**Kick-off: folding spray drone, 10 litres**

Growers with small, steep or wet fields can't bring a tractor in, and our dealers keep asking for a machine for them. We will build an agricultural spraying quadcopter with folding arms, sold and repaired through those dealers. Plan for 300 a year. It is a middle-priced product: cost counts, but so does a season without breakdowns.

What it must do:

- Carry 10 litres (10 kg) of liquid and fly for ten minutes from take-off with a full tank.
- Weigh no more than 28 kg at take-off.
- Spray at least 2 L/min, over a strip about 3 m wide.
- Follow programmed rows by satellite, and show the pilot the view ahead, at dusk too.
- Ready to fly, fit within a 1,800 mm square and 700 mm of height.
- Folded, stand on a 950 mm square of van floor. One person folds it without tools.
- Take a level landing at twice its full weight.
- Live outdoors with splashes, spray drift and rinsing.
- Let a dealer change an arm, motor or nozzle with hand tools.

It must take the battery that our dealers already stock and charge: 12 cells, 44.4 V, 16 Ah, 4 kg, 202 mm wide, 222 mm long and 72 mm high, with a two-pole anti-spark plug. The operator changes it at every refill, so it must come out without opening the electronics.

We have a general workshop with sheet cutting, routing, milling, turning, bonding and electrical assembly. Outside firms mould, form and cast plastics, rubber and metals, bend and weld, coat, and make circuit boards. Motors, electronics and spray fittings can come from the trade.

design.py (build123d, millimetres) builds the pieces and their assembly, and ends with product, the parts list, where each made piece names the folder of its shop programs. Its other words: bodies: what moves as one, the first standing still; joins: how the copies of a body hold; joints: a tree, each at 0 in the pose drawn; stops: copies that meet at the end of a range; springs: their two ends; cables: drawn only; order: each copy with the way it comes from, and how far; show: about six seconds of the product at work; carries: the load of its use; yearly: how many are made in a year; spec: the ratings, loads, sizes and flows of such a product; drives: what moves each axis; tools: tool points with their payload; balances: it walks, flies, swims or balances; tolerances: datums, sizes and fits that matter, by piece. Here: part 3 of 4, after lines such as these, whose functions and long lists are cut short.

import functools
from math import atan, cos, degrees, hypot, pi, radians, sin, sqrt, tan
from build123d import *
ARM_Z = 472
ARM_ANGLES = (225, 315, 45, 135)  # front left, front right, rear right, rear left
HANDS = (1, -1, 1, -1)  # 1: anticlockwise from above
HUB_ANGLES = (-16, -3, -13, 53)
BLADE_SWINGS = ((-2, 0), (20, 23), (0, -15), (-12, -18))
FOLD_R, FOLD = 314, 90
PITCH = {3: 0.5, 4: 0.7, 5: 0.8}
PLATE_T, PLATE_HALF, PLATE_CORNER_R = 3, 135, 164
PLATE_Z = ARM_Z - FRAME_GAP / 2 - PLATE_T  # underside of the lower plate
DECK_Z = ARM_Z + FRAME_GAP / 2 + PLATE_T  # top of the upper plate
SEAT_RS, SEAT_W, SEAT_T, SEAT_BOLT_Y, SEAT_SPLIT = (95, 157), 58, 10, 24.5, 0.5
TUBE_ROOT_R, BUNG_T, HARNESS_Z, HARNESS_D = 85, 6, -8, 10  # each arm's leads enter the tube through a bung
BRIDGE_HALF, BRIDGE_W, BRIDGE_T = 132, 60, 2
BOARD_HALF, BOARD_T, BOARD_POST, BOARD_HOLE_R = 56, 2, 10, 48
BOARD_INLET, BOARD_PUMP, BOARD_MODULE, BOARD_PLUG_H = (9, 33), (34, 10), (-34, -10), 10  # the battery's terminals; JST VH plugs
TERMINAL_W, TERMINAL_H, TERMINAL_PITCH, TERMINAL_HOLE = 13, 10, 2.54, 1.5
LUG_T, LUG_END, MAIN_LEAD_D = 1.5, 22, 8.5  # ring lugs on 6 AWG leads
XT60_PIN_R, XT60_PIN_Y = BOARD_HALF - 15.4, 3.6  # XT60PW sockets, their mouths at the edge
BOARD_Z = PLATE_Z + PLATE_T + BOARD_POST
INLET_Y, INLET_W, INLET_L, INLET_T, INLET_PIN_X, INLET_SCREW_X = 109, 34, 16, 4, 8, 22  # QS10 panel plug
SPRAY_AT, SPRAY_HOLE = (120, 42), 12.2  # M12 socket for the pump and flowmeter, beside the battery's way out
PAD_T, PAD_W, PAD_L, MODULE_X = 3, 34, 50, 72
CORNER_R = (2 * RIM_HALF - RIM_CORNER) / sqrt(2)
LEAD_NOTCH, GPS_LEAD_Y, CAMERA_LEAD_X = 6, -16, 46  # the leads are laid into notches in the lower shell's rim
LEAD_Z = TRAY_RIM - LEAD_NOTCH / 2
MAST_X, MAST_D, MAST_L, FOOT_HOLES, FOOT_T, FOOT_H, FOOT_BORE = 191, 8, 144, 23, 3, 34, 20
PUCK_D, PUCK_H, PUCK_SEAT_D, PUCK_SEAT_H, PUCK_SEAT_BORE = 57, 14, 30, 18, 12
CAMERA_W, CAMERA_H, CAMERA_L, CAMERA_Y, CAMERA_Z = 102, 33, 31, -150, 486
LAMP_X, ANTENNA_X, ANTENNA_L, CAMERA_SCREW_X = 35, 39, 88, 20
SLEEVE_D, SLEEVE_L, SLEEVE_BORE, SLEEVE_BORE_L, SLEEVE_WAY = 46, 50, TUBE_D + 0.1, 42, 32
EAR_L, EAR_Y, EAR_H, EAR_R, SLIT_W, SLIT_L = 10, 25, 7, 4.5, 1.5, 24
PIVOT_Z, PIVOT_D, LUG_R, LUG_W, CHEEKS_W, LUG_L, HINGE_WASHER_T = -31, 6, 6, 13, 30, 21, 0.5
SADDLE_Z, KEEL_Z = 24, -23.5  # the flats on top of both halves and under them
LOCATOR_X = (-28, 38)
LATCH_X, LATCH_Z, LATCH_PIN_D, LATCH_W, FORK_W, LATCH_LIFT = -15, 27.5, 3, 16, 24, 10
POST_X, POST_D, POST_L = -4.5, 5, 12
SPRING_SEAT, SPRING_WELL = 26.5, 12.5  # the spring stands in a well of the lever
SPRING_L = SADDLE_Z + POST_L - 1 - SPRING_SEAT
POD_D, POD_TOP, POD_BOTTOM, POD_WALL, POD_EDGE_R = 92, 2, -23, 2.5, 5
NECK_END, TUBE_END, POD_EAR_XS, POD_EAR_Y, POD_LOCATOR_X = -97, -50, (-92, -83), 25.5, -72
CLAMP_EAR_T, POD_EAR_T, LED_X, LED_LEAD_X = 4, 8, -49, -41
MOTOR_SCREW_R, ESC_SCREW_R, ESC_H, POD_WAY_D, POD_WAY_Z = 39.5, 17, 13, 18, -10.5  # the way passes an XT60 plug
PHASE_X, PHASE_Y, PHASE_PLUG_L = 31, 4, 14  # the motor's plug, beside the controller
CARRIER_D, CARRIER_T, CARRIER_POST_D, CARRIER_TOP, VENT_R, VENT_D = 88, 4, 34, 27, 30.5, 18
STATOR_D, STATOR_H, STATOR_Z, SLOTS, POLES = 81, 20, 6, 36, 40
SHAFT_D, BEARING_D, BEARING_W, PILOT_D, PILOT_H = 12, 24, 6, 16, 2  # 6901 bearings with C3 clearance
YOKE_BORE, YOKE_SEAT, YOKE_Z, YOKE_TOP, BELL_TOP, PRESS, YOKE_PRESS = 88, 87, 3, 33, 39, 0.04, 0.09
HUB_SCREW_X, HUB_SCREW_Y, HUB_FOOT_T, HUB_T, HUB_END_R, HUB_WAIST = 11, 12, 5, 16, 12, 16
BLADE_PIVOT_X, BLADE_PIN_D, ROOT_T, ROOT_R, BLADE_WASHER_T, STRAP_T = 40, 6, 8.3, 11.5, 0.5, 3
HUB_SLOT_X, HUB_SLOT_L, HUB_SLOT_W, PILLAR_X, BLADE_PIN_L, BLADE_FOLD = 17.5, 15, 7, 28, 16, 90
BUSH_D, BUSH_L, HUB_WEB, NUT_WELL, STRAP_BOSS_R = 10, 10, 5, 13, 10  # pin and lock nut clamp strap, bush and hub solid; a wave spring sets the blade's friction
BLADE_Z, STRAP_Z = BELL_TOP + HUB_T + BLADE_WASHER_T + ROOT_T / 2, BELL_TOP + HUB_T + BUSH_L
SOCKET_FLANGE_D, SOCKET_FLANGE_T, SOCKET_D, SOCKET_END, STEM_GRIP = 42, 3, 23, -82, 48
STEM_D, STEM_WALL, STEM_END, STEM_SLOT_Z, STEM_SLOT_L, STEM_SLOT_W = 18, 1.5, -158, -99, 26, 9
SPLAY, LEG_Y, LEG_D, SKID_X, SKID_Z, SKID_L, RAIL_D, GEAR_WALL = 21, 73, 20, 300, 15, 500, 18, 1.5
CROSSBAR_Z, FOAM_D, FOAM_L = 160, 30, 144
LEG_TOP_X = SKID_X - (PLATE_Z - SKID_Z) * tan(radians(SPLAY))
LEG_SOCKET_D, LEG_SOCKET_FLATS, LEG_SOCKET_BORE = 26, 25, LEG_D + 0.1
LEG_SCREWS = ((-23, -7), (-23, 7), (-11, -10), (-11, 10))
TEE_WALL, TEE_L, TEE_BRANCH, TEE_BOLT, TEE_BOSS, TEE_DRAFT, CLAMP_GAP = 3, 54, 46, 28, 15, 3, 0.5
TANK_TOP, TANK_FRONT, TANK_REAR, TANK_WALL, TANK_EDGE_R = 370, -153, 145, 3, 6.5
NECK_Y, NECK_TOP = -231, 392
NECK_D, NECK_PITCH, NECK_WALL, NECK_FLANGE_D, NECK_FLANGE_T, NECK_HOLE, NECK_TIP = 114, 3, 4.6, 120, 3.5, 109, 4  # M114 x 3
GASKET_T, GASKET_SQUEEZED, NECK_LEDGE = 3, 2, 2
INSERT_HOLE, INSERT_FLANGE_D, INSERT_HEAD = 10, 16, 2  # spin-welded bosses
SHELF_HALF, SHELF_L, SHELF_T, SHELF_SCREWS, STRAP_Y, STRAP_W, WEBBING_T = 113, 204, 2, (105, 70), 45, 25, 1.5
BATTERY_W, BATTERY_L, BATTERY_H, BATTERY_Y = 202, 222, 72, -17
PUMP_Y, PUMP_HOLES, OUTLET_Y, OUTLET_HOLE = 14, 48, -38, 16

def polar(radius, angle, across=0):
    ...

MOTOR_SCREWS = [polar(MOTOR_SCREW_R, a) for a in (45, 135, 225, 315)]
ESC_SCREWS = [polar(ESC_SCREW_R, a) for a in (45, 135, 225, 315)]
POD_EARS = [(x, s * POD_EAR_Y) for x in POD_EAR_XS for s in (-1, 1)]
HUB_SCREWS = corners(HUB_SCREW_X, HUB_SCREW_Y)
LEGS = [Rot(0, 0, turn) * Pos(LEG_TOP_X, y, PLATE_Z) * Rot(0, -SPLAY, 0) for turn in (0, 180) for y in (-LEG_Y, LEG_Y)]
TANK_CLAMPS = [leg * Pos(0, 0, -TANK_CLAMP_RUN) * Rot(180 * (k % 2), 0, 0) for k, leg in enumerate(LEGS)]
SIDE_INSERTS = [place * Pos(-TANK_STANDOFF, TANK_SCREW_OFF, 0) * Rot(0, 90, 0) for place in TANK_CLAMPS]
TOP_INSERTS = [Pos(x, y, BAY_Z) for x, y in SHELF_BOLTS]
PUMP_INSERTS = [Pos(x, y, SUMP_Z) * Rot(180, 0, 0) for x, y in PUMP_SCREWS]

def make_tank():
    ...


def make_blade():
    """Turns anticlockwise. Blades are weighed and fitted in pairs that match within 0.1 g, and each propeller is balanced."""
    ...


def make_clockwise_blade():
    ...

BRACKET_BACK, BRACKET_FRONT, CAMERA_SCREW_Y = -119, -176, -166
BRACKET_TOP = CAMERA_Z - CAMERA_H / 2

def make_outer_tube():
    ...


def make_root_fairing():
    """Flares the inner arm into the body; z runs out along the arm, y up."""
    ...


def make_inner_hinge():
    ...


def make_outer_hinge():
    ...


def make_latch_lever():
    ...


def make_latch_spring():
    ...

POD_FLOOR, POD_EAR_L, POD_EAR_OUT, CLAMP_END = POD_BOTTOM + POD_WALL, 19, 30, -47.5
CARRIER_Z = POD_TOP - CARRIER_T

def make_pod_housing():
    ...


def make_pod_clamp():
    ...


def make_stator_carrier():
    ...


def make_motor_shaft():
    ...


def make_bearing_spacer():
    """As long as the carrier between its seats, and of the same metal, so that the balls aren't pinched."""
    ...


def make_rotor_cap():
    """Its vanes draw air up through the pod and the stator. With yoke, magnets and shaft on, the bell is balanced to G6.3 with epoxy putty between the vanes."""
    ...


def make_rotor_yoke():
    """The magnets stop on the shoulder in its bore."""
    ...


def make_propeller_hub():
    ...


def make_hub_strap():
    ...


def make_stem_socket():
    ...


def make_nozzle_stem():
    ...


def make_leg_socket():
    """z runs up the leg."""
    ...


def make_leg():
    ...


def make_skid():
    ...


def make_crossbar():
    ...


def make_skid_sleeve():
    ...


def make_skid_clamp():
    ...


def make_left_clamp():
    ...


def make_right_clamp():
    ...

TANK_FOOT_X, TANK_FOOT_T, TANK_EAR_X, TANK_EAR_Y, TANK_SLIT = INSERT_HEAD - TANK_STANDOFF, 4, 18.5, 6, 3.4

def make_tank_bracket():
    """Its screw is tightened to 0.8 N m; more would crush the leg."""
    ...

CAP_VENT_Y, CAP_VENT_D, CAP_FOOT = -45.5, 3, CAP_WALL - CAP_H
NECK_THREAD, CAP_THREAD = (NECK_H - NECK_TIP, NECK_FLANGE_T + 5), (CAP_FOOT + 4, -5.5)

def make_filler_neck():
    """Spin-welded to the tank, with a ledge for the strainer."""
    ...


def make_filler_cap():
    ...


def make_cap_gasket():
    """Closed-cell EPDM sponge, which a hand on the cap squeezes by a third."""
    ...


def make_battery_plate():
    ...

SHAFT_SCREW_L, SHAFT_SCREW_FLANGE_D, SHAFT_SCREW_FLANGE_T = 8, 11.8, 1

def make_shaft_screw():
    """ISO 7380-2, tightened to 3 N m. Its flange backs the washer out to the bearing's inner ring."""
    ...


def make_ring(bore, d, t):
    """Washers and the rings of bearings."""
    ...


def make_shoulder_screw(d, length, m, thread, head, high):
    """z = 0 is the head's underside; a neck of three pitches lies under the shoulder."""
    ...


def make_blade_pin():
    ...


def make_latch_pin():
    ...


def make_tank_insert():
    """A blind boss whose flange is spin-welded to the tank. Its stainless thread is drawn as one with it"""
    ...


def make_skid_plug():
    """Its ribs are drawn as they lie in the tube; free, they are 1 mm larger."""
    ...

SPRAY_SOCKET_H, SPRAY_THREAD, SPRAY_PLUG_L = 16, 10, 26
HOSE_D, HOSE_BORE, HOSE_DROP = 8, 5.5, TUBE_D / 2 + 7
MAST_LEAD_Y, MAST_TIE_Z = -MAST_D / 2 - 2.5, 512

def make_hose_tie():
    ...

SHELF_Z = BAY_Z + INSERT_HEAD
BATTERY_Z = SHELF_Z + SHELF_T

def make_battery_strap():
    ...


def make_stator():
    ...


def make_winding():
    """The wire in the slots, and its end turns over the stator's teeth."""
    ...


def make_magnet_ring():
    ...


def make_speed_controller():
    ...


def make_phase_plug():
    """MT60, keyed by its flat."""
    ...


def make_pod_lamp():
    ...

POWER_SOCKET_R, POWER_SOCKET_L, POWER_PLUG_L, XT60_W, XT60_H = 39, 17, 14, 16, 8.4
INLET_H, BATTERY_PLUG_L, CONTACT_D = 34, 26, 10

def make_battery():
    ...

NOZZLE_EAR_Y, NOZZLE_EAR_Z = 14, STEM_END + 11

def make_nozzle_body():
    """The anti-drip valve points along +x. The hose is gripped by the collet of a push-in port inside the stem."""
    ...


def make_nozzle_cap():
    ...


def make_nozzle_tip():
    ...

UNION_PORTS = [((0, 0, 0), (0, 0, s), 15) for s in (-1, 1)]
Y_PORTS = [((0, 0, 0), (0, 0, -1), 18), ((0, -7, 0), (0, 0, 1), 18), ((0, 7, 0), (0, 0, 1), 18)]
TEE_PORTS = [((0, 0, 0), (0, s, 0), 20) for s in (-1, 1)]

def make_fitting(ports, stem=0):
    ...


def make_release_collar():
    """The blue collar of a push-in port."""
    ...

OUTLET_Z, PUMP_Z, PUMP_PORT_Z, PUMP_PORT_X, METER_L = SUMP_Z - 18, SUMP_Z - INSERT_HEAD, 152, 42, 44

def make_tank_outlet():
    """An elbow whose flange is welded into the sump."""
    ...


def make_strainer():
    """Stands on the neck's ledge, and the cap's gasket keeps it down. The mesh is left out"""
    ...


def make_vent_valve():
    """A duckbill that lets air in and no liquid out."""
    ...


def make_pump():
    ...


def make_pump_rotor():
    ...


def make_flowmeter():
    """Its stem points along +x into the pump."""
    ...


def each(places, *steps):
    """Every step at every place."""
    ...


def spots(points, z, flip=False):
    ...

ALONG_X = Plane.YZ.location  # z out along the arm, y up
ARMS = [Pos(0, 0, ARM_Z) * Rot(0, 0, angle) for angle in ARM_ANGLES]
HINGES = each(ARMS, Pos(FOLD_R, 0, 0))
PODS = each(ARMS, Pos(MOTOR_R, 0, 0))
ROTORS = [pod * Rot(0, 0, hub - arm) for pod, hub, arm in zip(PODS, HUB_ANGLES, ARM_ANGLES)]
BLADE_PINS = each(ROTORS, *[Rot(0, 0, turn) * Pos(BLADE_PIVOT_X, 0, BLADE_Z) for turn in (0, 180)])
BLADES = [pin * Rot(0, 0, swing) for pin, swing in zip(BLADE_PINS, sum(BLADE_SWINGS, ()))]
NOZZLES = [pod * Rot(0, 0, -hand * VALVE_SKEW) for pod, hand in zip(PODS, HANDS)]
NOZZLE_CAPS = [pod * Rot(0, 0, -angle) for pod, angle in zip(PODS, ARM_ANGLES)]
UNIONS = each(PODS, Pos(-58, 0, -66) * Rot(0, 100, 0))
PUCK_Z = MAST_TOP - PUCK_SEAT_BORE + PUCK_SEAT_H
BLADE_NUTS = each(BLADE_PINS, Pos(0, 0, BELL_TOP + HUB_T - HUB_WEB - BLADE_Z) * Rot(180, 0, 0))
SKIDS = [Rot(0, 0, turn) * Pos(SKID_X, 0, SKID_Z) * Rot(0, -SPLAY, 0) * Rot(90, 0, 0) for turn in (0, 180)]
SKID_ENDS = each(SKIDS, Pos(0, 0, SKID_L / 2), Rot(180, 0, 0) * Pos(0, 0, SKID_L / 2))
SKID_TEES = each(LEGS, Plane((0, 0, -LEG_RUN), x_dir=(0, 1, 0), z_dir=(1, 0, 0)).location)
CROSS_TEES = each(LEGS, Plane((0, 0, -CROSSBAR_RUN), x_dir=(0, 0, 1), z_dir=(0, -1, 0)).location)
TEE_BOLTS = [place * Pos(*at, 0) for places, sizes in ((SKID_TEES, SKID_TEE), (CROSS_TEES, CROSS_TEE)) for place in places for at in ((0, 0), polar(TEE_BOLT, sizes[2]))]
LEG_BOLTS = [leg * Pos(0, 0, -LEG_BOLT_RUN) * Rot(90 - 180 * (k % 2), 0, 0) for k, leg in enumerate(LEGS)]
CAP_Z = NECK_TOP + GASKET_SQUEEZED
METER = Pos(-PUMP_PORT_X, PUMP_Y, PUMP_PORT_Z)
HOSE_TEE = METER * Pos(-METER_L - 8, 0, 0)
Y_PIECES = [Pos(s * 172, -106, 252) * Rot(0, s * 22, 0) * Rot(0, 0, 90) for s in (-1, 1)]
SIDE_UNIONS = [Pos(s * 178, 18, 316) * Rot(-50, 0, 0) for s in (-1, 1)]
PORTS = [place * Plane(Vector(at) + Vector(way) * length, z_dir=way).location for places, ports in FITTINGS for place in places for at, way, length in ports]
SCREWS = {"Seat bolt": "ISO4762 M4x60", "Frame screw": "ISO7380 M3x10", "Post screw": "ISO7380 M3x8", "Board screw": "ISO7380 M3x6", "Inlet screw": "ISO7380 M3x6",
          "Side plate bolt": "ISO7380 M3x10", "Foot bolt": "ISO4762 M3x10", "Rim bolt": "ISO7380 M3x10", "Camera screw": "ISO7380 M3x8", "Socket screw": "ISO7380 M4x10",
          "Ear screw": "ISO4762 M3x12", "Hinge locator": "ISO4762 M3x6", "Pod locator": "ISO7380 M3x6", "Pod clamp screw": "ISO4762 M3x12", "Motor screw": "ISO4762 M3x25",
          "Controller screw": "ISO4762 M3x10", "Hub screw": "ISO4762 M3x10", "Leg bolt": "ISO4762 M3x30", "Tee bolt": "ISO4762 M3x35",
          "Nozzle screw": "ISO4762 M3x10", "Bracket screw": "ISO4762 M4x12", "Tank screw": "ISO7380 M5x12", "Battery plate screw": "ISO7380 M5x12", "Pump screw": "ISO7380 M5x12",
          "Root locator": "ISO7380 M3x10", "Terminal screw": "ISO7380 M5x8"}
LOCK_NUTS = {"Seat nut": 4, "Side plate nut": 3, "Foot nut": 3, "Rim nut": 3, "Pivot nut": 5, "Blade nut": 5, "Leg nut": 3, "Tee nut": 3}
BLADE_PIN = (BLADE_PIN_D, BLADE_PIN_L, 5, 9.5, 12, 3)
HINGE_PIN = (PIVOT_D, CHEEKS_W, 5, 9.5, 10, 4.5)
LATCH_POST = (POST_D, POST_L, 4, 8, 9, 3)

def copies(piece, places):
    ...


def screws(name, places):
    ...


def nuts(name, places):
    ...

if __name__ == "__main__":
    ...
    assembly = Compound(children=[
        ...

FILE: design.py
        *copies(make_root_fairing(), each(ARMS, Pos(CORNER_R, 0, 0) * ALONG_X)),  # Root fairing
        *copies(make_hose_tie(), each(HINGES, Pos(-SLEEVE_L - 4.6, 0, 0) * ALONG_X)),  # Hose tie
        *copies(make_inner_hinge(), HINGES),  # Inner hinge
        *copies(make_outer_hinge(), HINGES),  # Outer hinge
        *screws("Ear screw", each(HINGES, *[Pos(way * (SLEEVE_L - EAR_L / 2), s * EAR_Y, EAR_H) for way in (-1, 1) for s in (-1, 1)])),  # Ear screw
        *screws("Hinge locator", each(HINGES, *[Pos(x, 0, SLEEVE_D / 2) for x in LOCATOR_X])),  # Hinge locator
        *copies(make_shoulder_screw(*HINGE_PIN), each(HINGES, Pos(0, -CHEEKS_W / 2, PIVOT_Z) * Rot(90, 0, 0))),  # Hinge pin
        *copies(make_ring(5.3, 10, 1), each(HINGES, *[Pos(0, CHEEKS_W / 2 + i, PIVOT_Z) * Rot(-90, 0, 0) for i in (0, 1)])),  # Pivot nut washer
        *nuts("Pivot nut", each(HINGES, Pos(0, CHEEKS_W / 2 + 2, PIVOT_Z) * Rot(-90, 0, 0))),  # Pivot nut
        *copies(make_ring(PIVOT_D + 0.1, 11, HINGE_WASHER_T), each(HINGES, *[Pos(0, s * (LUG_W / 2 + 0.02), PIVOT_Z) * Rot(-90 * s, 0, 0) for s in (-1, 1)])),  # Hinge washer
        *copies(make_latch_lever(), HINGES),  # Latch lever
        *copies(make_latch_pin(), each(HINGES, Pos(LATCH_X, FORK_W / 2, LATCH_Z) * Rot(90, 0, 0))),  # Latch pin
        *copies(make_latch_spring(), each(HINGES, Pos(POST_X, 0, SPRING_SEAT))),  # Latch spring
        *copies(make_ring(5.3, 15, 1), each(HINGES, Pos(POST_X, 0, SPRING_SEAT + SPRING_L))),  # Latch washer
        *copies(make_shoulder_screw(*LATCH_POST), each(HINGES, Pos(POST_X, 0, SADDLE_Z + POST_L))),  # Latch post
        *copies(make_outer_tube(), each(ARMS, ALONG_X)),  # Outer tube
        *copies(make_pod_housing(), PODS),  # Pod housing
        *copies(make_pod_clamp(), PODS),  # Pod clamp
        *screws("Pod clamp screw", each(PODS, *spots(POD_EARS, SEAT_SPLIT + CLAMP_EAR_T))),  # Pod clamp screw
        *screws("Pod locator", each(PODS, Pos(POD_LOCATOR_X, 0, SLEEVE_D / 2))),  # Pod locator
        *copies(make_ring(POD_WAY_D - 6, POD_WAY_D + 0.4, 6), each(PODS, Pos(TUBE_END + 0.2, 0, POD_WAY_Z) * ALONG_X)),  # Cable bush
        *copies(make_pod_lamp(), each(PODS, Pos(LED_X, 0, POD_BOTTOM))),  # Pod lamp
        *copies(make_speed_controller(), each(PODS, Pos(0, 0, POD_FLOOR))),  # Speed controller
        *copies(make_phase_plug(), each(PODS, Pos(0, 0, POD_FLOOR))),  # Phase plug
        *screws("Controller screw", each(PODS, *spots(ESC_SCREWS, POD_BOTTOM - SOCKET_FLANGE_T, True))),  # Controller screw
        *copies(make_stator_carrier(), PODS),  # Stator carrier
        *screws("Motor screw", each(PODS, *spots(MOTOR_SCREWS, POD_BOTTOM, True))),  # Motor screw
        *copies(make_stator(), PODS),  # Stator
        *copies(make_winding(), PODS),  # Stator winding
        *copies(make_ring(16.4, BEARING_D, BEARING_W), each(PODS, Pos(0, 0, CARRIER_Z), Pos(0, 0, CARRIER_TOP - BEARING_W))),  # Bearing outer ring
        *copies(make_ring(SHAFT_D, 15.8, BEARING_W), each(ROTORS, Pos(0, 0, CARRIER_Z), Pos(0, 0, CARRIER_TOP - BEARING_W))),  # Bearing inner ring
        *copies(make_motor_shaft(), ROTORS),  # Motor shaft
        *copies(make_bearing_spacer(), each(ROTORS, Pos(0, 0, CARRIER_Z + BEARING_W))),  # Bearing spacer
        *copies(make_ring(5.3, 15, 1), each(ROTORS, Pos(0, 0, CARRIER_Z - 1))),  # Shaft washer
        *copies(make_shaft_screw(), each(ROTORS, *spots([(0, 0)], CARRIER_Z - 1, True))),  # Shaft screw
        *copies(make_rotor_cap(), ROTORS),  # Rotor cap
        *copies(make_rotor_yoke(), ROTORS),  # Rotor yoke
        *copies(make_magnet_ring(), ROTORS),  # Magnet ring

        *copies(make_propeller_hub(), each(ROTORS, Pos(0, 0, BELL_TOP))),  # Propeller hub
        *screws("Hub screw", each(ROTORS, *spots(HUB_SCREWS, BELL_TOP + HUB_FOOT_T))),  # Hub screw
        *copies(make_hub_strap(), each(ROTORS, Pos(0, 0, STRAP_Z))),  # Hub strap
        *copies(make_blade_pin(), each(BLADE_PINS, Pos(0, 0, STRAP_Z + STRAP_T - BLADE_Z))),  # Blade pin
        *copies(make_ring(BLADE_PIN_D + 0.02, BUSH_D, BUSH_L), each(BLADE_PINS, Pos(0, 0, STRAP_Z - BUSH_L - BLADE_Z))),  # Blade bush
        *copies(make_ring(BUSH_D + 0.2, 21, BLADE_WASHER_T), each(BLADE_PINS, Pos(0, 0, -ROOT_T / 2 - BLADE_WASHER_T), Pos(0, 0, ROOT_T / 2))),  # Blade washer
        *copies(make_ring(11, 20, BUSH_L - ROOT_T - 2 * BLADE_WASHER_T), each(BLADE_PINS, Pos(0, 0, ROOT_T / 2 + BLADE_WASHER_T))),  # Blade wave washer
        *copies(make_ring(5.3, 10, 1), BLADE_NUTS),  # Blade nut washer
        *nuts("Blade nut", each(BLADE_NUTS, Pos(0, 0, 1))),  # Blade nut
        *copies(make_blade(), BLADES[0:2] + BLADES[4:6]),  # Propeller blade CCW
        *copies(make_clockwise_blade(), BLADES[2:4] + BLADES[6:8]),  # Propeller blade CW
        *copies(make_stem_socket(), PODS),  # Stem socket
        *copies(make_nozzle_stem(), PODS),  # Nozzle stem
        *copies(make_nozzle_body(), NOZZLES),  # Nozzle body
        *screws("Nozzle screw", each(NOZZLES, Pos(4.5, NOZZLE_EAR_Y, NOZZLE_EAR_Z) * Rot(0, 90, 0))),  # Nozzle screw
        *copies(make_nozzle_cap(), NOZZLE_CAPS),  # Nozzle cap
        *copies(make_nozzle_tip(), NOZZLE_CAPS),  # Nozzle tip
        *copies(make_leg_socket(), LEGS),  # Leg socket
        *screws("Socket screw", each([Rot(0, 0, t) * Pos(LEG_TOP_X, y, 0) for t in (0, 180) for y in (-LEG_Y, LEG_Y)], *spots(LEG_SCREWS, PLATE_Z + PLATE_T))),  # Socket screw
        *copies(make_leg(), LEGS),  # Leg
        *screws("Leg bolt", each(LEG_BOLTS, Pos(0, 0, LEG_SOCKET_FLATS / 2))),  # Leg bolt
        *nuts("Leg nut", each(LEG_BOLTS, *spots([(0, 0)], -LEG_SOCKET_FLATS / 2, True))),  # Leg nut
        *copies(make_left_clamp(), CROSS_TEES),  # Left crossbar clamp
        *copies(make_right_clamp(), CROSS_TEES),  # Right crossbar clamp
        *copies(make_crossbar(), [Pos(0, y, CROSSBAR_Z) * Rot(0, 90, 0) for y in (-LEG_Y, LEG_Y)]),  # Crossbar
        *copies(make_skid_clamp(), each(SKID_TEES, Rot(0, 0, 0), Rot(0, 180, 0))),  # Skid clamp
        *copies(make_skid(), SKIDS),  # Skid
        *screws("Tee bolt", each(TEE_BOLTS, Pos(0, 0, TEE_BOSS))),  # Tee bolt
        *nuts("Tee nut", each(TEE_BOLTS, *spots([(0, 0)], -TEE_BOSS, True))),  # Tee nut
        *copies(make_skid_sleeve(), each(SKID_ENDS, Pos(0, 0, -FOAM_L))),  # Skid sleeve
        *copies(make_skid_plug(), SKID_ENDS),  # Skid plug
        *copies(make_tank_bracket(), TANK_CLAMPS),  # Tank bracket
        *screws("Bracket screw", each(TANK_CLAMPS, Pos(TANK_EAR_X, -TANK_EAR_Y, 0) * Rot(90, 0, 0))),  # Bracket screw
        Pos(0, 0, 0) * make_tank(),  # Tank-1
        *copies(make_tank_insert(), SIDE_INSERTS + TOP_INSERTS + PUMP_INSERTS),  # Tank insert
        *screws("Tank screw", each(SIDE_INSERTS, Pos(0, 0, INSERT_HEAD + TANK_FOOT_T))),  # Tank screw
        Pos(0, NECK_Y, TANK_TOP) * make_filler_neck(),  # Filler neck-1
        Pos(0, NECK_Y, TANK_TOP) * make_strainer(),  # Strainer-1
        Pos(0, NECK_Y, CAP_Z) * make_filler_cap(),  # Filler cap-1
        Pos(0, NECK_Y, CAP_Z - GASKET_T) * make_cap_gasket(),  # Cap gasket-1
        Pos(0, NECK_Y + CAP_VENT_Y, CAP_Z) * make_vent_valve(),  # Vent valve-1
        Pos(0, BATTERY_Y, SHELF_Z) * make_battery_plate(),  # Battery plate-1
        *screws("Battery plate screw", each(TOP_INSERTS, Pos(0, 0, INSERT_HEAD + SHELF_T))),  # Battery plate screw
        Pos(0, BATTERY_Y, BATTERY_Z) * make_battery(),  # Battery-1
        *copies(make_battery_strap(), [Pos(0, BATTERY_Y + s * STRAP_Y, 0) for s in (-1, 1)]),  # Battery strap
        Pos(0, OUTLET_Y, 0) * make_tank_outlet(),  # Tank outlet-1
        Pos(0, PUMP_Y, 0) * make_pump(),  # Pump-1
        Pos(0, PUMP_Y, 0) * make_pump_rotor(),  # Pump armature-1
        *screws("Pump screw", each(PUMP_INSERTS, Pos(0, 0, INSERT_HEAD + 4))),  # Pump screw
        METER * make_flowmeter(),  # Flowmeter-1
        HOSE_TEE * make_fitting(TEE_PORTS, 20),  # Hose tee-1
        *copies(make_fitting(Y_PORTS), Y_PIECES),  # Hose Y
        *copies(make_fitting(UNION_PORTS), UNIONS + SIDE_UNIONS),  # Hose union
        *copies(make_release_collar(), PORTS),  # Release collar
    ])


# ---------------------------------------------------------------- The product
SIDES = ("front left", "front right", "rear right", "rear left")
LAMINATE, ALU, NYLON = "phenolic laminate", "aluminium 6061-T6", "PA6-GF30"
CARBON, BLACK, BLACK_PLASTIC, WHITE = "#222226 plastic", "#17181a anodised", "#1c1d21 plastic", "#f4f4fa plastic"
Z_UP, Z_DOWN = [0, 0, 1], [0, 0, -1]


def xyz(place, *point):
    return [round(v, 3) for v in (place * Pos(*point)).position]


def toward(place, *way):
    return [round(v, 5) for v in (place * Pos(*way)).position - place.position]


def of(name, k, count=1):
    """The copies of a piece that belong to the k-th of several like groups."""
    return [f"{name}-{k * count + i + 1}" for i in range(count)]


def first(name, count):
    return of(name, 0, count)


def blades(k):
    return of("Propeller blade CCW" if HANDS[k] > 0 else "Propeller blade CW", k // 2, 2)


def thread(male, d, start, end, pitch=None):
    return {"male": male, "d": d, "pitch": pitch or PITCH[d], "from": list(start), "to": list(end)}


def made(name, material, finish, **more):
    return name, {"folder": name.lower().replace(" ", "_"), "material": material, "finish": finish, **more}


def bought(name, what, material, finish, grams, **more):
    return name, {"bought": what, "material": material, "finish": finish, "grams": grams, **more}


def shoulder_thread(sizes):
    return [thread(True, sizes[2], (0, 0, -sizes[1] - 3 * PITCH[sizes[2]]), (0, 0, -sizes[1] - sizes[3]))]


MOTOR = "brushless outrunner motor 8120, 100 KV, 36 slots, 40 poles, stator and magnet set"
NOZZLE = "anti-drip spray nozzle with 8 mm push-in inlet, bayonet cap and 110-015 flat fan tip"
PUMP = "diaphragm pump with brushless motor 48 V 60 W, 5 L/min, with a bypass valve set to 4.5 bar, and its controller"
CAMERA_UNIT = "FPV camera 12 V 6 W with two LED lamps and two SMA bulkhead sockets"
FITTING = "push-in hose fitting 8 mm, 10 bar"
PIECES = dict([
    *[made(name, LAMINATE, CARBON) for name in ("Lower plate", "Upper plate", "Controller bridge", "Side plate", "Battery plate", "Nozzle stem", "Leg", "Skid", "Crossbar", "Mast")],
    *[made(name, "carbon fibre", CARBON) for name in ("Inner tube", "Outer tube")],
    *[made(name, ALU, BLACK) for name in ("Arm seat", "Standoff", "Mast foot", "Puck seat", "Inner hinge", "Outer hinge", "Latch lever", "Pod housing", "Pod clamp", "Stator carrier",
                                          "Rotor cap", "Propeller hub", "Hub strap", "Stem socket", "Leg socket", "Tank bracket")],
    made("Bearing spacer", ALU, "aluminium"),
    *[made(name, NYLON, BLACK_PLASTIC) for name in ("Propeller blade CCW", "Propeller blade CW", "Skid clamp", "Left crossbar clamp", "Right crossbar clamp")],
    made("Root fairing", NYLON, CARBON),
    made("Canopy", "ASA", WHITE),
    made("Lower shell", "ASA", BLACK_PLASTIC),
    made("Arm collar", "rubber EPDM", "black rubber"),
    made("Camera bracket", "aluminium 5052-H32", BLACK),
    made("Latch spring", "stainless steel 304", "stainless steel"),
    made("Motor shaft", "stainless steel 420", "stainless steel"),
    made("Rotor yoke", "structural steel S355", "#17181a paint"),
    made("Tank", "HDPE", "#e4e3ea plastic"),
    made("Filler neck", "HDPE", "#e4e3ea plastic", threads=[thread(True, NECK_D, *((0, 0, z) for z in NECK_THREAD), NECK_PITCH)]),
    made("Filler cap", "PP", "#e8e7ee plastic", threads=[thread(False, NECK_D, *((0, 0, z) for z in CAP_THREAD), NECK_PITCH)]),
    made("Cap gasket", "foam", "black foam"),
    made("Rim seal", "foam", "black foam"),
    made("Damping pad", "foam", "black foam"),
    made("Skid sleeve", "foam", "black foam"),
    made("Power board", "FR4", "green"),
    *[(name, {"bought": what, "finish": "blackened steel" if name == "Rim bolt" else "stainless steel"}) for name, what in SCREWS.items()],
    *[(name, {"bought": f"ISO10511 M{m}", "finish": "stainless steel"}) for name, m in LOCK_NUTS.items()],
    ("Latch pin", {"bought": f"ISO2338 {LATCH_PIN_D}x{FORK_W}", "finish": "stainless steel"}),
    *[(name, {"bought": "ISO7089 M5", "finish": "stainless steel"}) for name in ("Pivot nut washer", "Blade nut washer")],
    bought("Blade wave washer", "wave spring 11 x 20 x 0.25, three waves, 17-7PH, 1.3 free, 80 N at 0.7", "stainless spring steel 301", "stainless steel", 0.4),
    *[(name, {"bought": "BEARING 6901"}) for name in ("Bearing outer ring", "Bearing inner ring")],
    *[bought(name, "large washer ISO 7093 M5, 15 x 1", "stainless steel", "stainless steel", 1.2) for name in ("Shaft washer", "Latch washer")],
    bought("Shaft screw", "flanged button head screw M5 x 8, ISO 7380-2, stainless, thread lock", "stainless steel", "stainless steel", 2.4, threads=[thread(True, 5, (0, 0, 0), (0, 0, -SHAFT_SCREW_L))]),
    bought("Blade bush", "ground bush DIN 179 A 6 x 10 x 10, hardened stainless", "stainless steel", "stainless steel", 3.9),
    bought("Hinge pin", "shoulder screw 6 x 30, M5, ISO 7379, stainless", "stainless steel", "stainless steel", 10, threads=shoulder_thread(HINGE_PIN)),
    bought("Blade pin", "low head shoulder screw 6 x 16, M5, 12.9, with spanner flats", "alloy steel 12.9", "blackened steel", 7, threads=shoulder_thread(BLADE_PIN)),
    bought("Latch post", "low head shoulder screw 5 x 12, M4, 12.9, thread lock", "alloy steel 12.9", "blackened steel", 4, threads=shoulder_thread(LATCH_POST)),
    bought("Hinge washer", "PTFE washer 6.1 x 11 x 0.5", "PTFE", BLACK_PLASTIC, 0.1),
    bought("Blade washer", "PTFE washer 10.2 x 21 x 0.5", "PTFE", BLACK_PLASTIC, 0.3),
    bought("Board post", "hexagon standoff M3 x 10, female-female, brass", "brass", "brass", 1.6, threads=[thread(False, 3, (0, 0, 0), (0, 0, BOARD_POST))]),
    bought("Tank insert", "spin-weld boss for polyethylene tanks, with a blind stainless M5 insert", "HDPE", "#e4e3ea plastic", 3, threads=[thread(False, 5, (0, 0, INSERT_HEAD), (0, 0, -11))]),
    bought("Skid plug", "ribbed tube end plug for round tube 18 x 1.5", "LDPE", BLACK_PLASTIC, 1.9),
    bought("Spray socket", "sealed push-pull panel socket M12, 8-way, keyed, 125 V 5 A, IP67", "PA6", BLACK_PLASTIC, 5, threads=[thread(True, 12, (0, 0, 0), (0, 0, -SPRAY_THREAD), 1)]),
    bought("Spray socket nut", "panel nut M12 x 1, nylon", "PA6", BLACK_PLASTIC, 1, threads=[thread(False, 12, (0, 0, 0), (0, 0, 4), 1)]),
    bought("Spray plug", "sealed push-pull cable plug, 8-way, keyed, 125 V 5 A, IP67", "PA6", BLACK_PLASTIC, 7),
    bought("Lead grommet", "slit rubber grommet for a 6 mm notch and a 3 mm lead", "rubber EPDM", "black rubber", 0.2),
    bought("Tube bung", "split cable sealing plug of EPDM sponge, 44 mm free, for a 37 mm duct", "foam", "black foam", 1),
    bought("Mast tie", "cable tie 2.5 x 100", "PA6", BLACK_PLASTIC, 0.2, flexible=True),
    bought("Vent valve", "duckbill check valve for a 3 mm hole", "rubber EPDM", "black rubber", 0.1),
    bought("Cable bush", "slit rubber grommet sleeve 12 x 18 x 6", "rubber EPDM", "black rubber", 1),
    bought("Hose tie", "cable tie 3.6 x 200 with hose loop", "PA6", BLACK_PLASTIC, 0.8, flexible=True),
    bought("Battery strap", "non-slip webbing strap 25 x 620 with a buckle", "fabric", "black fabric", 18),
    bought("Stator", MOTOR, "electrical steel", "steel", 270),
    bought("Stator winding", MOTOR, "copper", "copper", 115),
    bought("Magnet ring", MOTOR, "NdFeB", "nickel", 95),
    bought("Speed controller", "potted field-oriented speed controller ESC 12S 80 A, sensorless", "aluminium", BLACK, 75, threads=[thread(False, 3, (x, y, 0), (x, y, 7)) for x, y in ESC_SCREWS]),
    bought("Phase plug", "MT60 three-pole plug 60 A", "PA6", "yellow plastic", 4),
    bought("Pod lamp", "LED navigation lamp 5 V 1 W", "PC", "#b9bab4 plastic", 4),
    bought("Flight controller", "agricultural flight controller 5 V 3 W with gyros, accelerometers and barometer", "aluminium", BLACK, 87),
    bought("Power module", "power module 14S in, 5 V 3 A and 12 V 2 A out", "aluminium", BLACK, 42),
    bought("Receiver", "radio receiver with data and video link 2.4 GHz, 5 V 4 W, for two outside antennas", "ABS", BLACK_PLASTIC, 24),
    bought("GPS puck", "GPS receiver with compass, 5 V 0.5 W", "ASA", WHITE, 40),
    bought("Camera", CAMERA_UNIT, "ASA", BLACK_PLASTIC, 75, threads=[
        thread(False, d, (s * x, -CAMERA_H / 2, z), (s * x, depth - CAMERA_H / 2, z), pitch) for s in (-1, 1)
        for d, x, z, depth, pitch in ((3, CAMERA_SCREW_X, CAMERA_Y - CAMERA_SCREW_Y, 8, 0.5), (6.35, ANTENNA_X, 18, 6, 0.706))]),
    bought("Camera lamp", CAMERA_UNIT, "PC", "#f3ead8 plastic", 2),
    bought("Antenna", "rod antenna 2.4 GHz, SMA", "TPE", BLACK_PLASTIC, 8, threads=[thread(True, 6.35, (0, 0, 0), (0, 0, 5), 0.706)]),
    bought("Power socket", "XT60PW board socket 60 A", "PA6", "yellow plastic", 5),
    bought("Power plug", "XT60 plug 60 A", "PA6", "yellow plastic", 4),
    bought("Battery inlet", "QS10 panel plug, 10 mm contacts, 180 A lasting, 300 A for 30 s, with brass nuts in its flange", "PA6", BLACK_PLASTIC, 38,
           threads=[thread(False, 3, (s * INLET_SCREW_X, 0, 0), (s * INLET_SCREW_X, 0, -INLET_T)) for s in (-1, 1)]),
    bought("Battery plug", "QS10-S anti-spark socket, 10 mm contacts, 180 A lasting, 300 A for 30 s", "PA6", BLACK_PLASTIC, 32),
    bought("Power terminal", "board power terminal M5, 24 pins, 250 A", "brass", "tin", 13, threads=[thread(False, 5, (0, 0, TERMINAL_H), (0, 0, 1))]),
    bought("Battery lug", "crimp ring terminal 16 mm2, M5", "copper", "tin", 6),
    bought("Battery", "lithium polymer battery pack 12S 44.4 V 16 Ah, with protection board and thermistor", "ABS", "#111113 plastic", 4000),
    bought("Nozzle body", NOZZLE, "acetal (POM)", BLACK_PLASTIC, 28,
           threads=[thread(False, 3, (-0.75, NOZZLE_EAR_Y, NOZZLE_EAR_Z), (-4.5, NOZZLE_EAR_Y, NOZZLE_EAR_Z))]),
    bought("Nozzle cap", NOZZLE, "acetal (POM)", "#12894f plastic", 8),
    bought("Nozzle tip", NOZZLE, "acetal (POM)", "#12894f plastic", 1.5),
    *[bought(name, FITTING, "acetal (POM)", BLACK_PLASTIC, grams) for name, grams in (("Hose tee", 10), ("Hose Y", 10), ("Hose union", 6))],
    bought("Release collar", FITTING, "acetal (POM)", "#2458c4 plastic", 0.3),
    bought("Tank outlet", "weld-in tank outlet elbow with a 12 mm push-in port", "HDPE", BLACK_PLASTIC, 9),
    bought("Strainer", "filler basket strainer 105 mm, 30 mesh", "PP", WHITE, 23),
    bought("Pump", PUMP, NYLON, BLACK_PLASTIC, 290),
    bought("Pump armature", PUMP, "steel", "steel", 95),
    bought("Flowmeter", "turbine flowmeter 0.2 to 6 L/min, 5 V pulse output", "acetal (POM)", BLACK_PLASTIC, 35),
])

bodies = {"frame": ["Lower plate-1"], "filler cap": ["Filler cap-1", "Cap gasket-1", "Vent valve-1"], "pump": ["Pump armature-1"]}
joins, joints, stops, drives, springs, cables, arm_steps = [], [], [], [], [], [], []


def join(how, one_side, other_side):
    joins.extend([a, b, how] for a, b in zip(one_side, other_side * len(one_side) if len(other_side) == 1 else other_side))


def put(names, way=None, travel=30, **more):
    return {"put": names, **({"from": way, "travel": travel} if way else {}), **more}


def cable(d, finish, *legs):
    """Each leg is (body, place, point) or (body, place, point, direction); where none is given, the cable runs on smoothly."""
    points = [Vector(xyz(leg[1], *leg[2])) for leg in legs]
    through = []
    for i, leg in enumerate(legs):
        if len(leg) > 3:
            way = Vector(toward(leg[1], *leg[3]))
        else:
            way = (points[i] - points[i - 1]).normalized() + (points[i + 1] - points[i]).normalized()
        through.append([leg[0], list(points[i]), [round(v, 4) for v in way.normalized()]])
    cables.append({"d": d, "finish": finish, "through": through})


def fixed(*point_and_way):
    return ("frame", Pos(0, 0, 0), *point_and_way)


def port(body, k, into):
    """The way of a hose into the k-th push-in port, or out of it."""
    way = -1 if into else 1
    return [(body, PORTS[k], (0, 0, z), (0, 0, way)) for z in (-14, 4)[::way]]


# Supply rails
#   44.4 V, 72 A in hover with a full tank, 240 A for seconds at full thrust: battery -> QS10-S plug (the isolator) -> inlet -> 6 AWG leads -> ring lugs -> power board
#   44.4 V, 18 A each in hover, 60 A peak: board XT60 -> 12 AWG leads in each arm -> speed controller -> MT60 plug -> three phases -> stator; the controller feeds its pod lamp
#   44.4 V, 5 A fuse: board -> spray socket and plug -> pump's own controller;  44.4 V, 2 A fuse: board -> power module
#   5 V, 3 A: power module -> flight controller -> receiver, GPS pucks, flowmeter;  12 V, 2 A: power module -> camera and lamps
#   Signals: flight controller -> a lead in each arm -> speed controller; -> pump; <- flowmeter, GPS, receiver <- camera; receiver -> two coaxial leads -> the antennas under the camera
#   There are no brakes, encoders or stop button: the transmitter disarms the motors. The motors' rail has no fuse, since one that blew would drop the aircraft.
# The polyurethane hoses, and the braided sleeve round the leads in each arm, are listed among the cables
RED, DARK, HOSE = "red rubber", "black rubber", "#d9dbd4 plastic"
MODULE_Z = DECK_Z + BRIDGE_T + PAD_T + 7
COIL_R, COIL_START, COIL_PITCH, COIL_TURNS = 10.5, 75, 70, 2  # the leads lie coiled in the outer tube: 52 mm of slack, of which the fold takes 32
STRAIGHT_ENDS = (-70, COIL_START - 15)  # between these the bundle lies straight through the hinge
LEAD_SIDE, LEAD_UP = 2.05, 2.6  # in the bundle the power leads lie side by side, and the signal lead on them


def across_fold(arm, hinge, y, z):
    """The way of a lead that lies at y, z in the bundle, through a hinge and along the coil."""
    spot = lambda angle: (COIL_R * sin(radians(angle)), -COIL_R * cos(radians(angle)))
    legs = [(body, hinge, (x, y, z - COIL_R), (1, 0, 0)) for body, x in (("frame", STRAIGHT_ENDS[0]), ("frame", -30), (arm, 30), (arm, STRAIGHT_ENDS[1]))]
    for i in range(1, 4 * COIL_TURNS):
        legs.append((arm, hinge, (COIL_START + i * COIL_PITCH / 4, y + spot(90 * i)[0], z + spot(90 * i)[1]), (COIL_PITCH / (2 * pi), *spot(90 * i + 90))))
    return legs


for k, (side, place, hinge, pod) in enumerate(zip(SIDES, ARMS, HINGES, PODS)):
    arm, rotor, latch, fold = f"{side} arm", f"{side} rotor", f"{side} latch", f"{side} fold"
    own = lambda name, count=1: of(name, k, count)
    outward, inward, left, right = (toward(place, *way) for way in ((1, 0, 0), (-1, 0, 0), (0, 1, 0), (0, -1, 0)))
    seats = of("Arm seat", k, 2) + of("Arm seat", k + 4, 2)
    collars = of("Release collar", k, 2)
    bodies[arm] = [*(c for name in ("Outer hinge", "Outer tube", "Pod housing", "Pod clamp", "Pod locator", "Cable bush", "Pod lamp", "Speed controller", "Phase plug", "Stator carrier", "Stator", "Stator winding",
                                    "Stem socket", "Nozzle stem", "Nozzle body", "Nozzle cap", "Nozzle tip", "Nozzle screw", "Hose union") for c in own(name)),
                   *own("Ear screw", 4)[2:], own("Hinge locator", 2)[1], *own("Pod clamp screw", 4), *own("Controller screw", 4), *own("Motor screw", 4), *own("Bearing outer ring", 2), *collars]
    bodies[rotor] = [*(c for name in ("Rotor cap", "Motor shaft", "Bearing spacer", "Shaft washer", "Shaft screw", "Rotor yoke", "Magnet ring", "Propeller hub", "Hub strap") for c in own(name)),
                     *own("Bearing inner ring", 2), *own("Hub screw", 4), *own("Blade washer", 4),
                     *(c for name in ("Blade pin", "Blade bush", "Blade wave washer", "Blade nut washer", "Blade nut") for c in own(name, 2))]
    bodies[latch] = own("Latch lever")
    across = (ARM_ANGLES[k] + 90 - HUB_ANGLES[k] - sum(BLADE_SWINGS[k]) / 2 + 90) % 180 - 90  # the blades lie across the arm before it is folded
    joints += [
        {"name": latch, "type": "hinge", "on": "frame", "moves": latch, "at": xyz(hinge, LATCH_X, 0, LATCH_Z), "axis": right, "range": [0, LATCH_LIFT]},
        # The pivot lies under the tube, so the arm folds down until its nozzle is at the crossbar
        {"name": fold, "type": "hinge", "on": "frame", "moves": arm, "at": xyz(hinge, 0, 0, PIVOT_Z), "axis": left, "range": [0, FOLD],
         "after": {latch: LATCH_LIFT, rotor: across * HANDS[k]}, "holds_by": own("Latch lever") + own("Outer hinge")},
        {"name": rotor, "type": "hinge", "on": arm, "moves": rotor, "at": xyz(pod, 0, 0, STATOR_Z + STATOR_H / 2), "axis": [0, 0, HANDS[k]]}]
    stops += [{"joint": fold, "at": at, "between": own("Outer hinge") + own("Inner hinge")} for at in (0, FOLD)]
    stops += [{"joint": latch, "at": at, "between": own("Latch lever") + own(half)} for at, half in ((0, "Outer hinge"), (LATCH_LIFT, "Inner hinge"))]
    drives.append({"joint": rotor, "by": own("Stator") + own("Magnet ring"), "rated": 2.5, "peak": 5, "speed": 4500 * 6})
    springs.append({"copy": own("Latch spring")[0], "from": [latch, xyz(hinge, POST_X, 0, SPRING_SEAT)], "to": ["frame", xyz(hinge, POST_X, 0, SPRING_SEAT + SPRING_L)]})
    for i, (blade, swing) in enumerate(zip(blades(k), BLADE_SWINGS[k])):
        name = f"{side} blade {i + 1}"
        bodies[name] = [blade]
        joints.append({"name": name, "type": "hinge", "on": rotor, "moves": name, "at": xyz(BLADE_PINS[2 * k + i], 0, 0, 0), "axis": Z_UP, "range": [-BLADE_FOLD - swing, BLADE_FOLD - swing],
                       "holds_by": [own("Blade washer", 4)[2 * i + 1], blade]})
        stops += [{"joint": name, "at": s * BLADE_FOLD - swing, "between": [blade, *own("Propeller hub")]} for s in (-1, 1)]

    join("clamp", seats + own("Inner hinge"), own("Inner tube"))
    join("tie", own("Hose tie"), own("Inner tube"))
    join("clamp", own("Outer hinge") + own("Pod housing") + own("Pod clamp"), own("Outer tube"))
    join("clamp", own("Nozzle body"), own("Nozzle stem"))
    join("press", own("Arm collar") + own("Latch pin"), own("Inner tube") + own("Inner hinge"))
    join("press", own("Power plug") + own("Phase plug"), own("Power socket") + own("Speed controller"))  # held by their sprung contacts
    join("press", own("Cable bush") + own("Tube bung"), own("Pod housing") + own("Inner tube"))
    join("press", own("Motor shaft") + own("Rotor yoke"), own("Rotor cap"))
    join("press", own("Bearing outer ring", 2), own("Stator carrier"))
    for a, b in (("Root fairing", "Inner tube"), ("Stator", "Stator carrier"), ("Magnet ring", "Rotor yoke"), ("Pod lamp", "Pod housing"), ("Nozzle stem", "Stem socket")):
        join("glue", own(a), own(b))
    join("solder", own("Power socket"), ["Power board-1"])

    bung = lambda y, z: [("frame", place, (TUBE_ROOT_R + x, y, HARNESS_Z + z), (1, 0, 0)) for x in (-1, BUNG_T + 1)]
    for s, finish in ((1, RED), (-1, DARK)):
        y = s * LEAD_SIDE
        cable(4, finish, ("frame", place, (POWER_SOCKET_R + POWER_SOCKET_L + POWER_PLUG_L, s * XT60_PIN_Y, BOARD_Z + BOARD_T + XT60_H / 2 - ARM_Z), (1, 0, 0)),
              *bung(y, 0), *across_fold(arm, hinge, y, 0), *[(arm, pod, (x, y, POD_WAY_Z - 1), (1, 0, 0)) for x in (-55, -24)])
    sx, sy = (1 if v > 0 else -1 for v in outward[:2])
    cable(2.5, DARK, fixed((sx * 8, sy * 35, MODULE_Z + 1), (0, sy, 0)), fixed((sx * 17, sy * 54, DECK_Z - 2), (sx * 0.6, sy * 0.1, -1)), ("frame", place, (68, 0, 2), (1, 0, -0.6)), *bung(0, LEAD_UP),
          *across_fold(arm, hinge, 0, LEAD_UP), *[(arm, pod, (x, 0, POD_WAY_Z - 1 + LEAD_UP), (1, 0, 0)) for x in (-55, -24)])
    # The arm tubes conduct, so the sleeve runs from the bung into the pod's cable bush
    cable(HARNESS_D, "black fabric", *bung(0, 0)[1:], *across_fold(arm, hinge, 0, 0), *[(arm, pod, (x, 0, POD_WAY_Z - 0.5), (1, 0, 0)) for x in (-55, -44)])
    over = POD_FLOOR + ESC_H + 2.5  # the phase leads loop over the controller, and are long enough to be plugged in with the motor held beside the pod
    for i, finish in ((-1, RED), (0, DARK), (1, "blue rubber")):
        d = 3.2 * i
        cable(3, finish, (arm, pod, (PHASE_X + d, PHASE_Y - PHASE_PLUG_L, POD_FLOOR + ESC_H / 2 + 2), (0, -1, 0.5)), (arm, pod, (22 + 0.7 * d, -22 - 0.7 * d, over), (-1, -0.6, 0.05)),
              (arm, pod, (-4, -23 - d, over), (-1, 0.3, 0)), (arm, pod, (-20 - 0.7 * d, -12 - 0.7 * d, over), (-1, 1.2, 0)), (arm, pod, (-30 - 0.7 * d, -0.7 * d, STATOR_Z - 3), (-0.2, 0.3, 1)))
    cable(1.5, DARK, (arm, pod, (LED_LEAD_X, 0, POD_BOTTOM), (0, 0, 1)), (arm, pod, (LED_LEAD_X, 0, POD_FLOOR), (0, 0, 1)), (arm, pod, (-35, 0, -16), (1, 0, 0)), (arm, pod, (-24, 0, -17), (1, 0, 0)))
    along_arm = [("frame", place, (205, 0, -40), (1, 0, 0.3)), ("frame", hinge, (-SLEEVE_L - 3, 0, -HOSE_DROP), (1, 0, -0.1)), ("frame", hinge, (-8, 0, -50), (1, 0, -0.35)),
                 (arm, hinge, (130, 0, -52), (1, 0, 0)), *port(arm, 2 * k, True)]
    right_side = sx > 0
    if sy < 0:
        cable(HOSE_D, HOSE, *port("frame", 13 + 3 * right_side + (not right_side), False), fixed((sx * 166, -102, 340), (-sx * 0.36, 0, 1)), fixed((sx * 138, -112, 405), (-sx * 0.2, -0.5, 1)), *along_arm)
    else:
        cable(HOSE_D, HOSE, *port("frame", 13 + 3 * right_side + right_side, False), fixed((sx * 172, -68, 308), (-sx * 0.1, 1, 0)), *port("frame", 8 + 2 * right_side, True))
        cable(HOSE_D, HOSE, *port("frame", 9 + 2 * right_side, False), fixed((sx * 149, 56, 366), (-sx * 0.6, 0.4, 1)), fixed((sx * 124, 84, 402), (-sx * 0.2, 1, 0.6)), *along_arm)
    cable(HOSE_D, HOSE, *port(arm, 2 * k + 1, False), (arm, pod, (-20, 0, -81), (1, 0, -1)), (arm, pod, (-1, 0, -114), (0.2, 0, -1)), (arm, pod, (0, 0, STEM_END + 2), (0, 0, -1)))

    arm_steps += [
        {"group": f"{side} bell", "steps": [put(own("Rotor cap")), put(own("Motor shaft"), Z_UP, 45), put(own("Rotor yoke"), Z_DOWN), put(own("Magnet ring"), Z_DOWN, 35)]},
        {"group": f"{side} winding", "steps": [put(own("Stator") + own("Stator winding"))]},
        {"group": f"{side} motor", "steps": [
            put(own("Stator carrier")), put([own("Bearing outer ring", 2)[0], own("Bearing inner ring", 2)[0]], Z_DOWN, 15), put(own("Bearing spacer"), Z_UP),
            put([own("Bearing outer ring", 2)[1], own("Bearing inner ring", 2)[1]], Z_UP, 15),
            put([f"@{side} winding"], Z_UP, 35), put([f"@{side} bell"], Z_UP, 45), put(own("Shaft washer"), Z_DOWN, 10), put(own("Shaft screw"), Z_DOWN, 15)]},
        {"group": f"{side} nozzle", "steps": [put(own("Nozzle body")), put(own("Nozzle tip"), Z_DOWN), put(own("Nozzle cap"), Z_DOWN, 40)]},
        {"group": arm, "steps": [
            put(own("Pod housing")), put(own("Cable bush"), inward, 55), put(own("Pod lamp"), Z_DOWN, 10), put(own("Speed controller"), Z_UP), put(own("Stem socket"), Z_DOWN, 10), put(own("Controller screw", 4), Z_DOWN, 20),
            put(own("Phase plug"), path=[toward(place, 0, -6.5, 0), [0, 0, 30]]), put([f"@{side} motor"], Z_UP, 15), put(own("Motor screw", 4), Z_DOWN), put(own("Outer tube"), Z_UP), put(own("Pod clamp"), Z_UP), put(own("Pod clamp screw", 4) + own("Pod locator"), Z_UP, 20),
            put(own("Outer hinge"), inward, 55), put(own("Ear screw", 4)[2:] + own("Hinge locator", 2)[1:], Z_UP, 20), put(own("Inner hinge"), inward), put(own("Hinge washer", 2), Z_DOWN, 20),
            put(own("Hinge pin"), right, 50), *[put([washer], left, 15) for washer in own("Pivot nut washer", 2)], put(own("Pivot nut"), left, 15), put(own("Latch lever"), Z_UP, 20), put(own("Latch pin"), right), put(own("Latch spring"), Z_UP, 20),
            put(own("Latch washer"), Z_UP, 15), put(own("Latch post"), Z_UP), put(own("Inner tube"), inward, 55), put(own("Ear screw", 4)[:2] + own("Hinge locator", 2)[:1], Z_UP, 20),
            put(own("Hose tie"), in_place="tied"), put(own("Root fairing"), inward, 180), put(own("Arm collar"), inward, 100), put(own("Tube bung"), inward, 15), put(own("Nozzle stem"), Z_DOWN, 60), put([f"@{side} nozzle"], Z_DOWN),
            put(own("Nozzle screw"), toward(NOZZLES[k], 1, 0, 0), 15)]},
        {"group": f"{side} propeller", "steps": [
            put(own("Propeller hub")), put(own("Blade bush", 2), Z_UP, 15), put(own("Blade washer", 4)[::2], Z_UP, 15), put(blades(k), Z_UP), put(own("Blade washer", 4)[1::2], Z_UP, 15),
            put(own("Blade wave washer", 2), Z_UP, 15), put(own("Hub strap"), Z_UP, 15), put(own("Blade pin", 2), Z_UP, 35), put(own("Blade nut washer", 2), Z_DOWN, 20), put(own("Blade nut", 2), Z_DOWN, 20)]}]

BOARD_TOP = BOARD_Z + BOARD_T

for s, finish in ((1, RED), (-1, DARK)):
    x, lug = s * INLET_PIN_X, BOARD_TOP + TERMINAL_H + MAIN_LEAD_D / 2
    cable(MAIN_LEAD_D, finish, fixed((x + s * 58, BATTERY_Y + BATTERY_L / 2 - 5, BATTERY_Z + 14), (0, 1, 0)), fixed((x + s * 30, INLET_Y + 12, BATTERY_Z + 16), (-s, -0.1, 0.2)),
          fixed((x, INLET_Y, PLATE_Z - INLET_T - BATTERY_PLUG_L), (0, 0, 1)))
    cable(MAIN_LEAD_D, finish, fixed((x, INLET_Y - INLET_L / 2, lug), (0, -1, 0)), fixed((s * 8.5, 78, lug + 2), (0, -1, 0)), fixed((s * BOARD_INLET[0], BOARD_INLET[1] + LUG_END, lug), (0, -1, 0)))
    cable(3, DARK, fixed((s * MAST_X, -PUCK_D / 2 - 3, PLATE_Z + PUCK_Z + 6), (0, -1, 0)), fixed((s * MAST_X, -36, PLATE_Z + PUCK_Z - 16), (0, 1, -0.6)), fixed((s * MAST_X, MAST_LEAD_Y, 555), (0, 0, -1)),
          fixed((s * MAST_X, MAST_LEAD_Y, MAST_TIE_Z - 7), (0, 0, -1)), fixed((s * 176, GPS_LEAD_Y + 2, 462), (-s, -0.2, -1)), fixed((s * 152, GPS_LEAD_Y, LEAD_Z), (-s, 0, 0)), fixed((s * 139, GPS_LEAD_Y, LEAD_Z), (-s, 0, 0)),
          fixed((s * 126, -8, 455), (-s, 0.2, 0.7)), fixed((s * 80, -22, 488), (-s, -0.6, 0.1)), fixed((s * 42, -56, 490), (-s, -0.6, 0.1)), fixed((s * 22, -62, 503), (-s * 0.4, 0.3, 1)), fixed((s * 14, -35, MODULE_Z + 1), (0, 1, 0)))
    cable(3, DARK, fixed((s * MODULE_X, 26, MODULE_Z), (0, 1, 0)), fixed((s * 45, 50, MODULE_Z + 4), (-s, 0, 0)), fixed((s * 15, 35, MODULE_Z + 1), (0, -1, 0)))
cable(4, DARK, fixed((*BOARD_MODULE, BOARD_TOP + BOARD_PLUG_H), (0, 0, 1)), fixed((-30, -34, 491), (0.1, -1, 0.5)), fixed((-34, -62, MODULE_Z - 4), (-0.7, -0.6, 0.5)), fixed((-60, -58, MODULE_Z + 2), (-0.7, 1, 0)), fixed((-MODULE_X + 5, -26, MODULE_Z), (0, 1, 0)))
# From the camera: its supply on the left; the two antennas' coaxial leads and its video lead, to the receiver, on the right
for s, d, dx, dz in ((-1, 3, 0, 0), *((1, 1.4, *polar(0.85, angle)) for angle in (90, 210, 330))):
    cable(d, DARK, *[fixed((s * x + dx, y, z + dz), (s * way[0], *way[1:])) for (x, y, z), way in (
        ((42, CAMERA_Y - 8, BRACKET_TOP + 1), (0.3, 0, -1)), ((CAMERA_LEAD_X, -149, LEAD_Z), (0, 1, 0)), ((CAMERA_LEAD_X, -139, LEAD_Z), (0, 1, 0)), ((30, -100, 472), (-0.4, 1, 0.8)),
        ((19, -76, 500), (0.1, 0.3, 1)), ((58, -66, MODULE_Z + 5), (1, 0.6, 0)), ((MODULE_X + 5, -26, MODULE_Z), (0, 1, 0)))])
for d, shift, start, end in (
        (3.5, (1.6, 0), [fixed((*BOARD_PUMP, BOARD_TOP + BOARD_PLUG_H), (0, 0, 1)), fixed((62, 14, 488), (1, 0.2, 0))], [fixed((10, PUMP_Y + 23, 190), (-0.4, -1, 0))]),
        (2.5, (-1.4, 1.4), [fixed((4, 35, MODULE_Z + 1), (0, 1, 0)), fixed((24, 56, DECK_Z + 2), (1, -0.2, -0.8)), fixed((62, 30, 490), (1, -0.3, 0))], [fixed((0, PUMP_Y + 25, 190), (0, -1, 0))]),
        (2.5, (-1.4, -1.4), [fixed((20, 35, MODULE_Z + 1), (0, 1, 0)), fixed((36, 47, DECK_Z + 2), (0.6, -0.4, -1)), fixed((62, 24, 488), (1, -0.2, 0))],
         [fixed((-30, 60, 200), (-1, -1, -0.1)), fixed((-PUMP_PORT_X - METER_L / 2, PUMP_Y, PUMP_PORT_Z + 13), (0, 0, -1))])):
    # To the spray socket; then from its plug, beside the battery, and down the back of the tank
    x, y = SPRAY_AT[0] + shift[0], SPRAY_AT[1] + shift[1]
    cable(d, DARK, *start, fixed((x, y, PLATE_Z + PLATE_T + SPRAY_SOCKET_H), (0, 0, -1)))
    cable(d, DARK, fixed((x, y, PLATE_Z + PLATE_T - SPRAY_THREAD - SPRAY_PLUG_L), (0, 0, -1)), fixed((x - 9, y + 28, 384), (-0.1, 1, -0.6)),
          fixed((x - 10, y + 88, 376 + shift[1]), (0, 1, 0)), fixed((x - 10, y + 112, 350), (0, 0, -1)), fixed((x - 14, y + 112, 262), (-0.2, 0, -1)), fixed((x - 70, y + 68, 208), (-1, -1, -0.3)), *end)
# Liquid: sump -> pump -> flowmeter -> tee -> a Y at each side -> unions -> nozzles
cable(12, HOSE, fixed((10, OUTLET_Y, OUTLET_Z), (1, 0, 0)), fixed((48, OUTLET_Y, OUTLET_Z), (1, 0, 0)), fixed((85, (OUTLET_Y + PUMP_Y) / 2, (OUTLET_Z + PUMP_PORT_Z) / 2), (0, PUMP_Y - OUTLET_Y, PUMP_PORT_Z - OUTLET_Z)),
      fixed((PUMP_PORT_X + 6, PUMP_Y, PUMP_PORT_Z), (-1, 0, 0)), fixed((PUMP_PORT_X - 14, PUMP_Y, PUMP_PORT_Z), (-1, 0, 0)))
cable(HOSE_D, HOSE, *port("frame", 18, False), fixed((-112, -72, 182), (-0.5, -1, 0.4)), *port("frame", 12, True))
cable(HOSE_D, HOSE, *port("frame", 19, False), fixed((-78, 72, 184), (1, 0.5, 0.6)), fixed((20, 84, 192), (1, 0, 0)), fixed((118, 30, 192), (0.3, -1, 0)), fixed((134, -72, 190), (0.5, -1, 0.2)), *port("frame", 15, True))

joints += [{"name": "filler cap", "type": "screw", "on": "frame", "moves": "filler cap", "at": [0, NECK_Y, CAP_Z], "axis": Z_UP, "pitch": NECK_PITCH, "range": [0, 1440], "comes_out": True},
           {"name": "pump", "type": "hinge", "on": "frame", "moves": "pump", "at": [0, PUMP_Y, PUMP_Z - 20], "axis": Z_UP}]
drives.append({"joint": "pump", "by": ["Pump-1", "Pump armature-1"], "rated": 0.15, "peak": 0.3, "speed": 3000 * 6})
join("glue", first("Damping pad", 3), ["Controller bridge-1"])
join("glue", ["Flight controller-1", "Power module-1", "Receiver-1"], first("Damping pad", 3))
join("glue", first("Mast", 2) + first("Mast", 2) + first("GPS puck", 2), first("Mast foot", 2) + first("Puck seat", 2) + first("Puck seat", 2))
join("tie", first("Mast tie", 2), first("Mast", 2))
join("weld", first("Tank insert", 12) + ["Tank outlet-1", "Filler neck-1"], ["Tank-1"])
join("rests", ["Strainer-1"], ["Filler neck-1"])
join("press", ["Cap gasket-1", "Vent valve-1"], ["Filler cap-1"])
join("press", ["Battery plug-1", "Spray plug-1"], ["Battery inlet-1", "Spray socket-1"])  # held by sprung contacts and by a latching sleeve
join("solder", first("Power terminal", 2), ["Power board-1"])
join("glue", first("Rim seal", 4), ["Lower shell-1"])
join("press", ["Flowmeter-1", "Hose tee-1"], ["Pump-1", "Flowmeter-1"])  # stems in the toothed collets of push-in ports
# The unions and Y pieces have no join: they hang in their hoses, which their collets grip.
join("press", first("Skid sleeve", 4) + first("Skid plug", 4), ["Skid-1", "Skid-1", "Skid-2", "Skid-2"] * 2)
for name in ("Tank bracket", "Left crossbar clamp", "Right crossbar clamp"):
    join("clamp", first(name, 4), first("Leg", 4))
for k in range(4):
    join("clamp", of("Skid clamp", k, 2), of("Leg", k))
join("tie", first("Battery strap", 2), ["Battery-1"])

down_leg = [toward(leg, 0, 0, -1) for leg in LEGS]
off_leg = [toward(leg, 1, 0, 0) for leg in LEGS]
PORT_OWNERS = [c for c in first("Hose union", 6) for _ in UNION_PORTS] + [c for c in first("Hose Y", 2) for _ in Y_PORTS] + ["Hose tee-1"] * len(TEE_PORTS)
fitting_steps = [{"group": owner, "steps": [put([owner]), *[put([f"Release collar-{i + 1}"], toward(PORTS[i], 0, 0, 1), 10) for i, o in enumerate(PORT_OWNERS) if o == owner]]}
                 for owner in dict.fromkeys(PORT_OWNERS)]


def bolted(bolt, nut, places, indices):
    return [step for i in indices for step in (put([f"{bolt}-{i + 1}"], toward(places[i], 0, 0, 1), 42), put([f"{nut}-{i + 1}"], toward(places[i], 0, 0, -1), 14))]


order = [
    *arm_steps, *fitting_steps,
    {"group": "board", "steps": [put(["Power board-1"]), put(first("Power socket", 4) + first("Power terminal", 2), Z_UP, 15)]},
    {"group": "camera", "steps": [put(["Camera-1"]), put(first("Camera lamp", 2), [0, -1, 0], 12), put(["Camera bracket-1"], Z_DOWN), put(first("Camera screw", 2), Z_DOWN, 15), put(first("Antenna", 2), Z_DOWN, 12)]},
    {"group": "pump", "steps": [put(["Pump-1", "Pump armature-1"]), put(["Flowmeter-1"], [-1, 0, 0], 20), put(["@Hose tee-1"], [-1, 0, 0], 20)]},
    {"group": "battery plate", "steps": [put(["Battery plate-1"]), put(first("Battery strap", 2), in_place="threaded")]},
    {"group": "tank", "steps": [
        put(["Tank-1"]), *[put([f"Tank insert-{i + 1}"], off_leg[i], 20) for i in range(4)], put(of("Tank insert", 1, 4) + ["Filler neck-1"], Z_UP, 20), put(of("Tank insert", 2, 4) + ["Tank outlet-1"], Z_DOWN, 20),
        put(["@pump"], Z_DOWN), put(first("Pump screw", 4), Z_DOWN, 20), put(["@battery plate"], Z_UP), put(first("Battery plate screw", 4), Z_UP, 20),
        put(of("Tank bracket", 0, 2), off_leg[0], 15), put(of("Tank screw", 0, 2), off_leg[0], 20)]},
    {"group": "cap", "steps": [put(["Filler cap-1"]), put(["Vent valve-1"], Z_DOWN), put(["Cap gasket-1"], Z_DOWN)]},
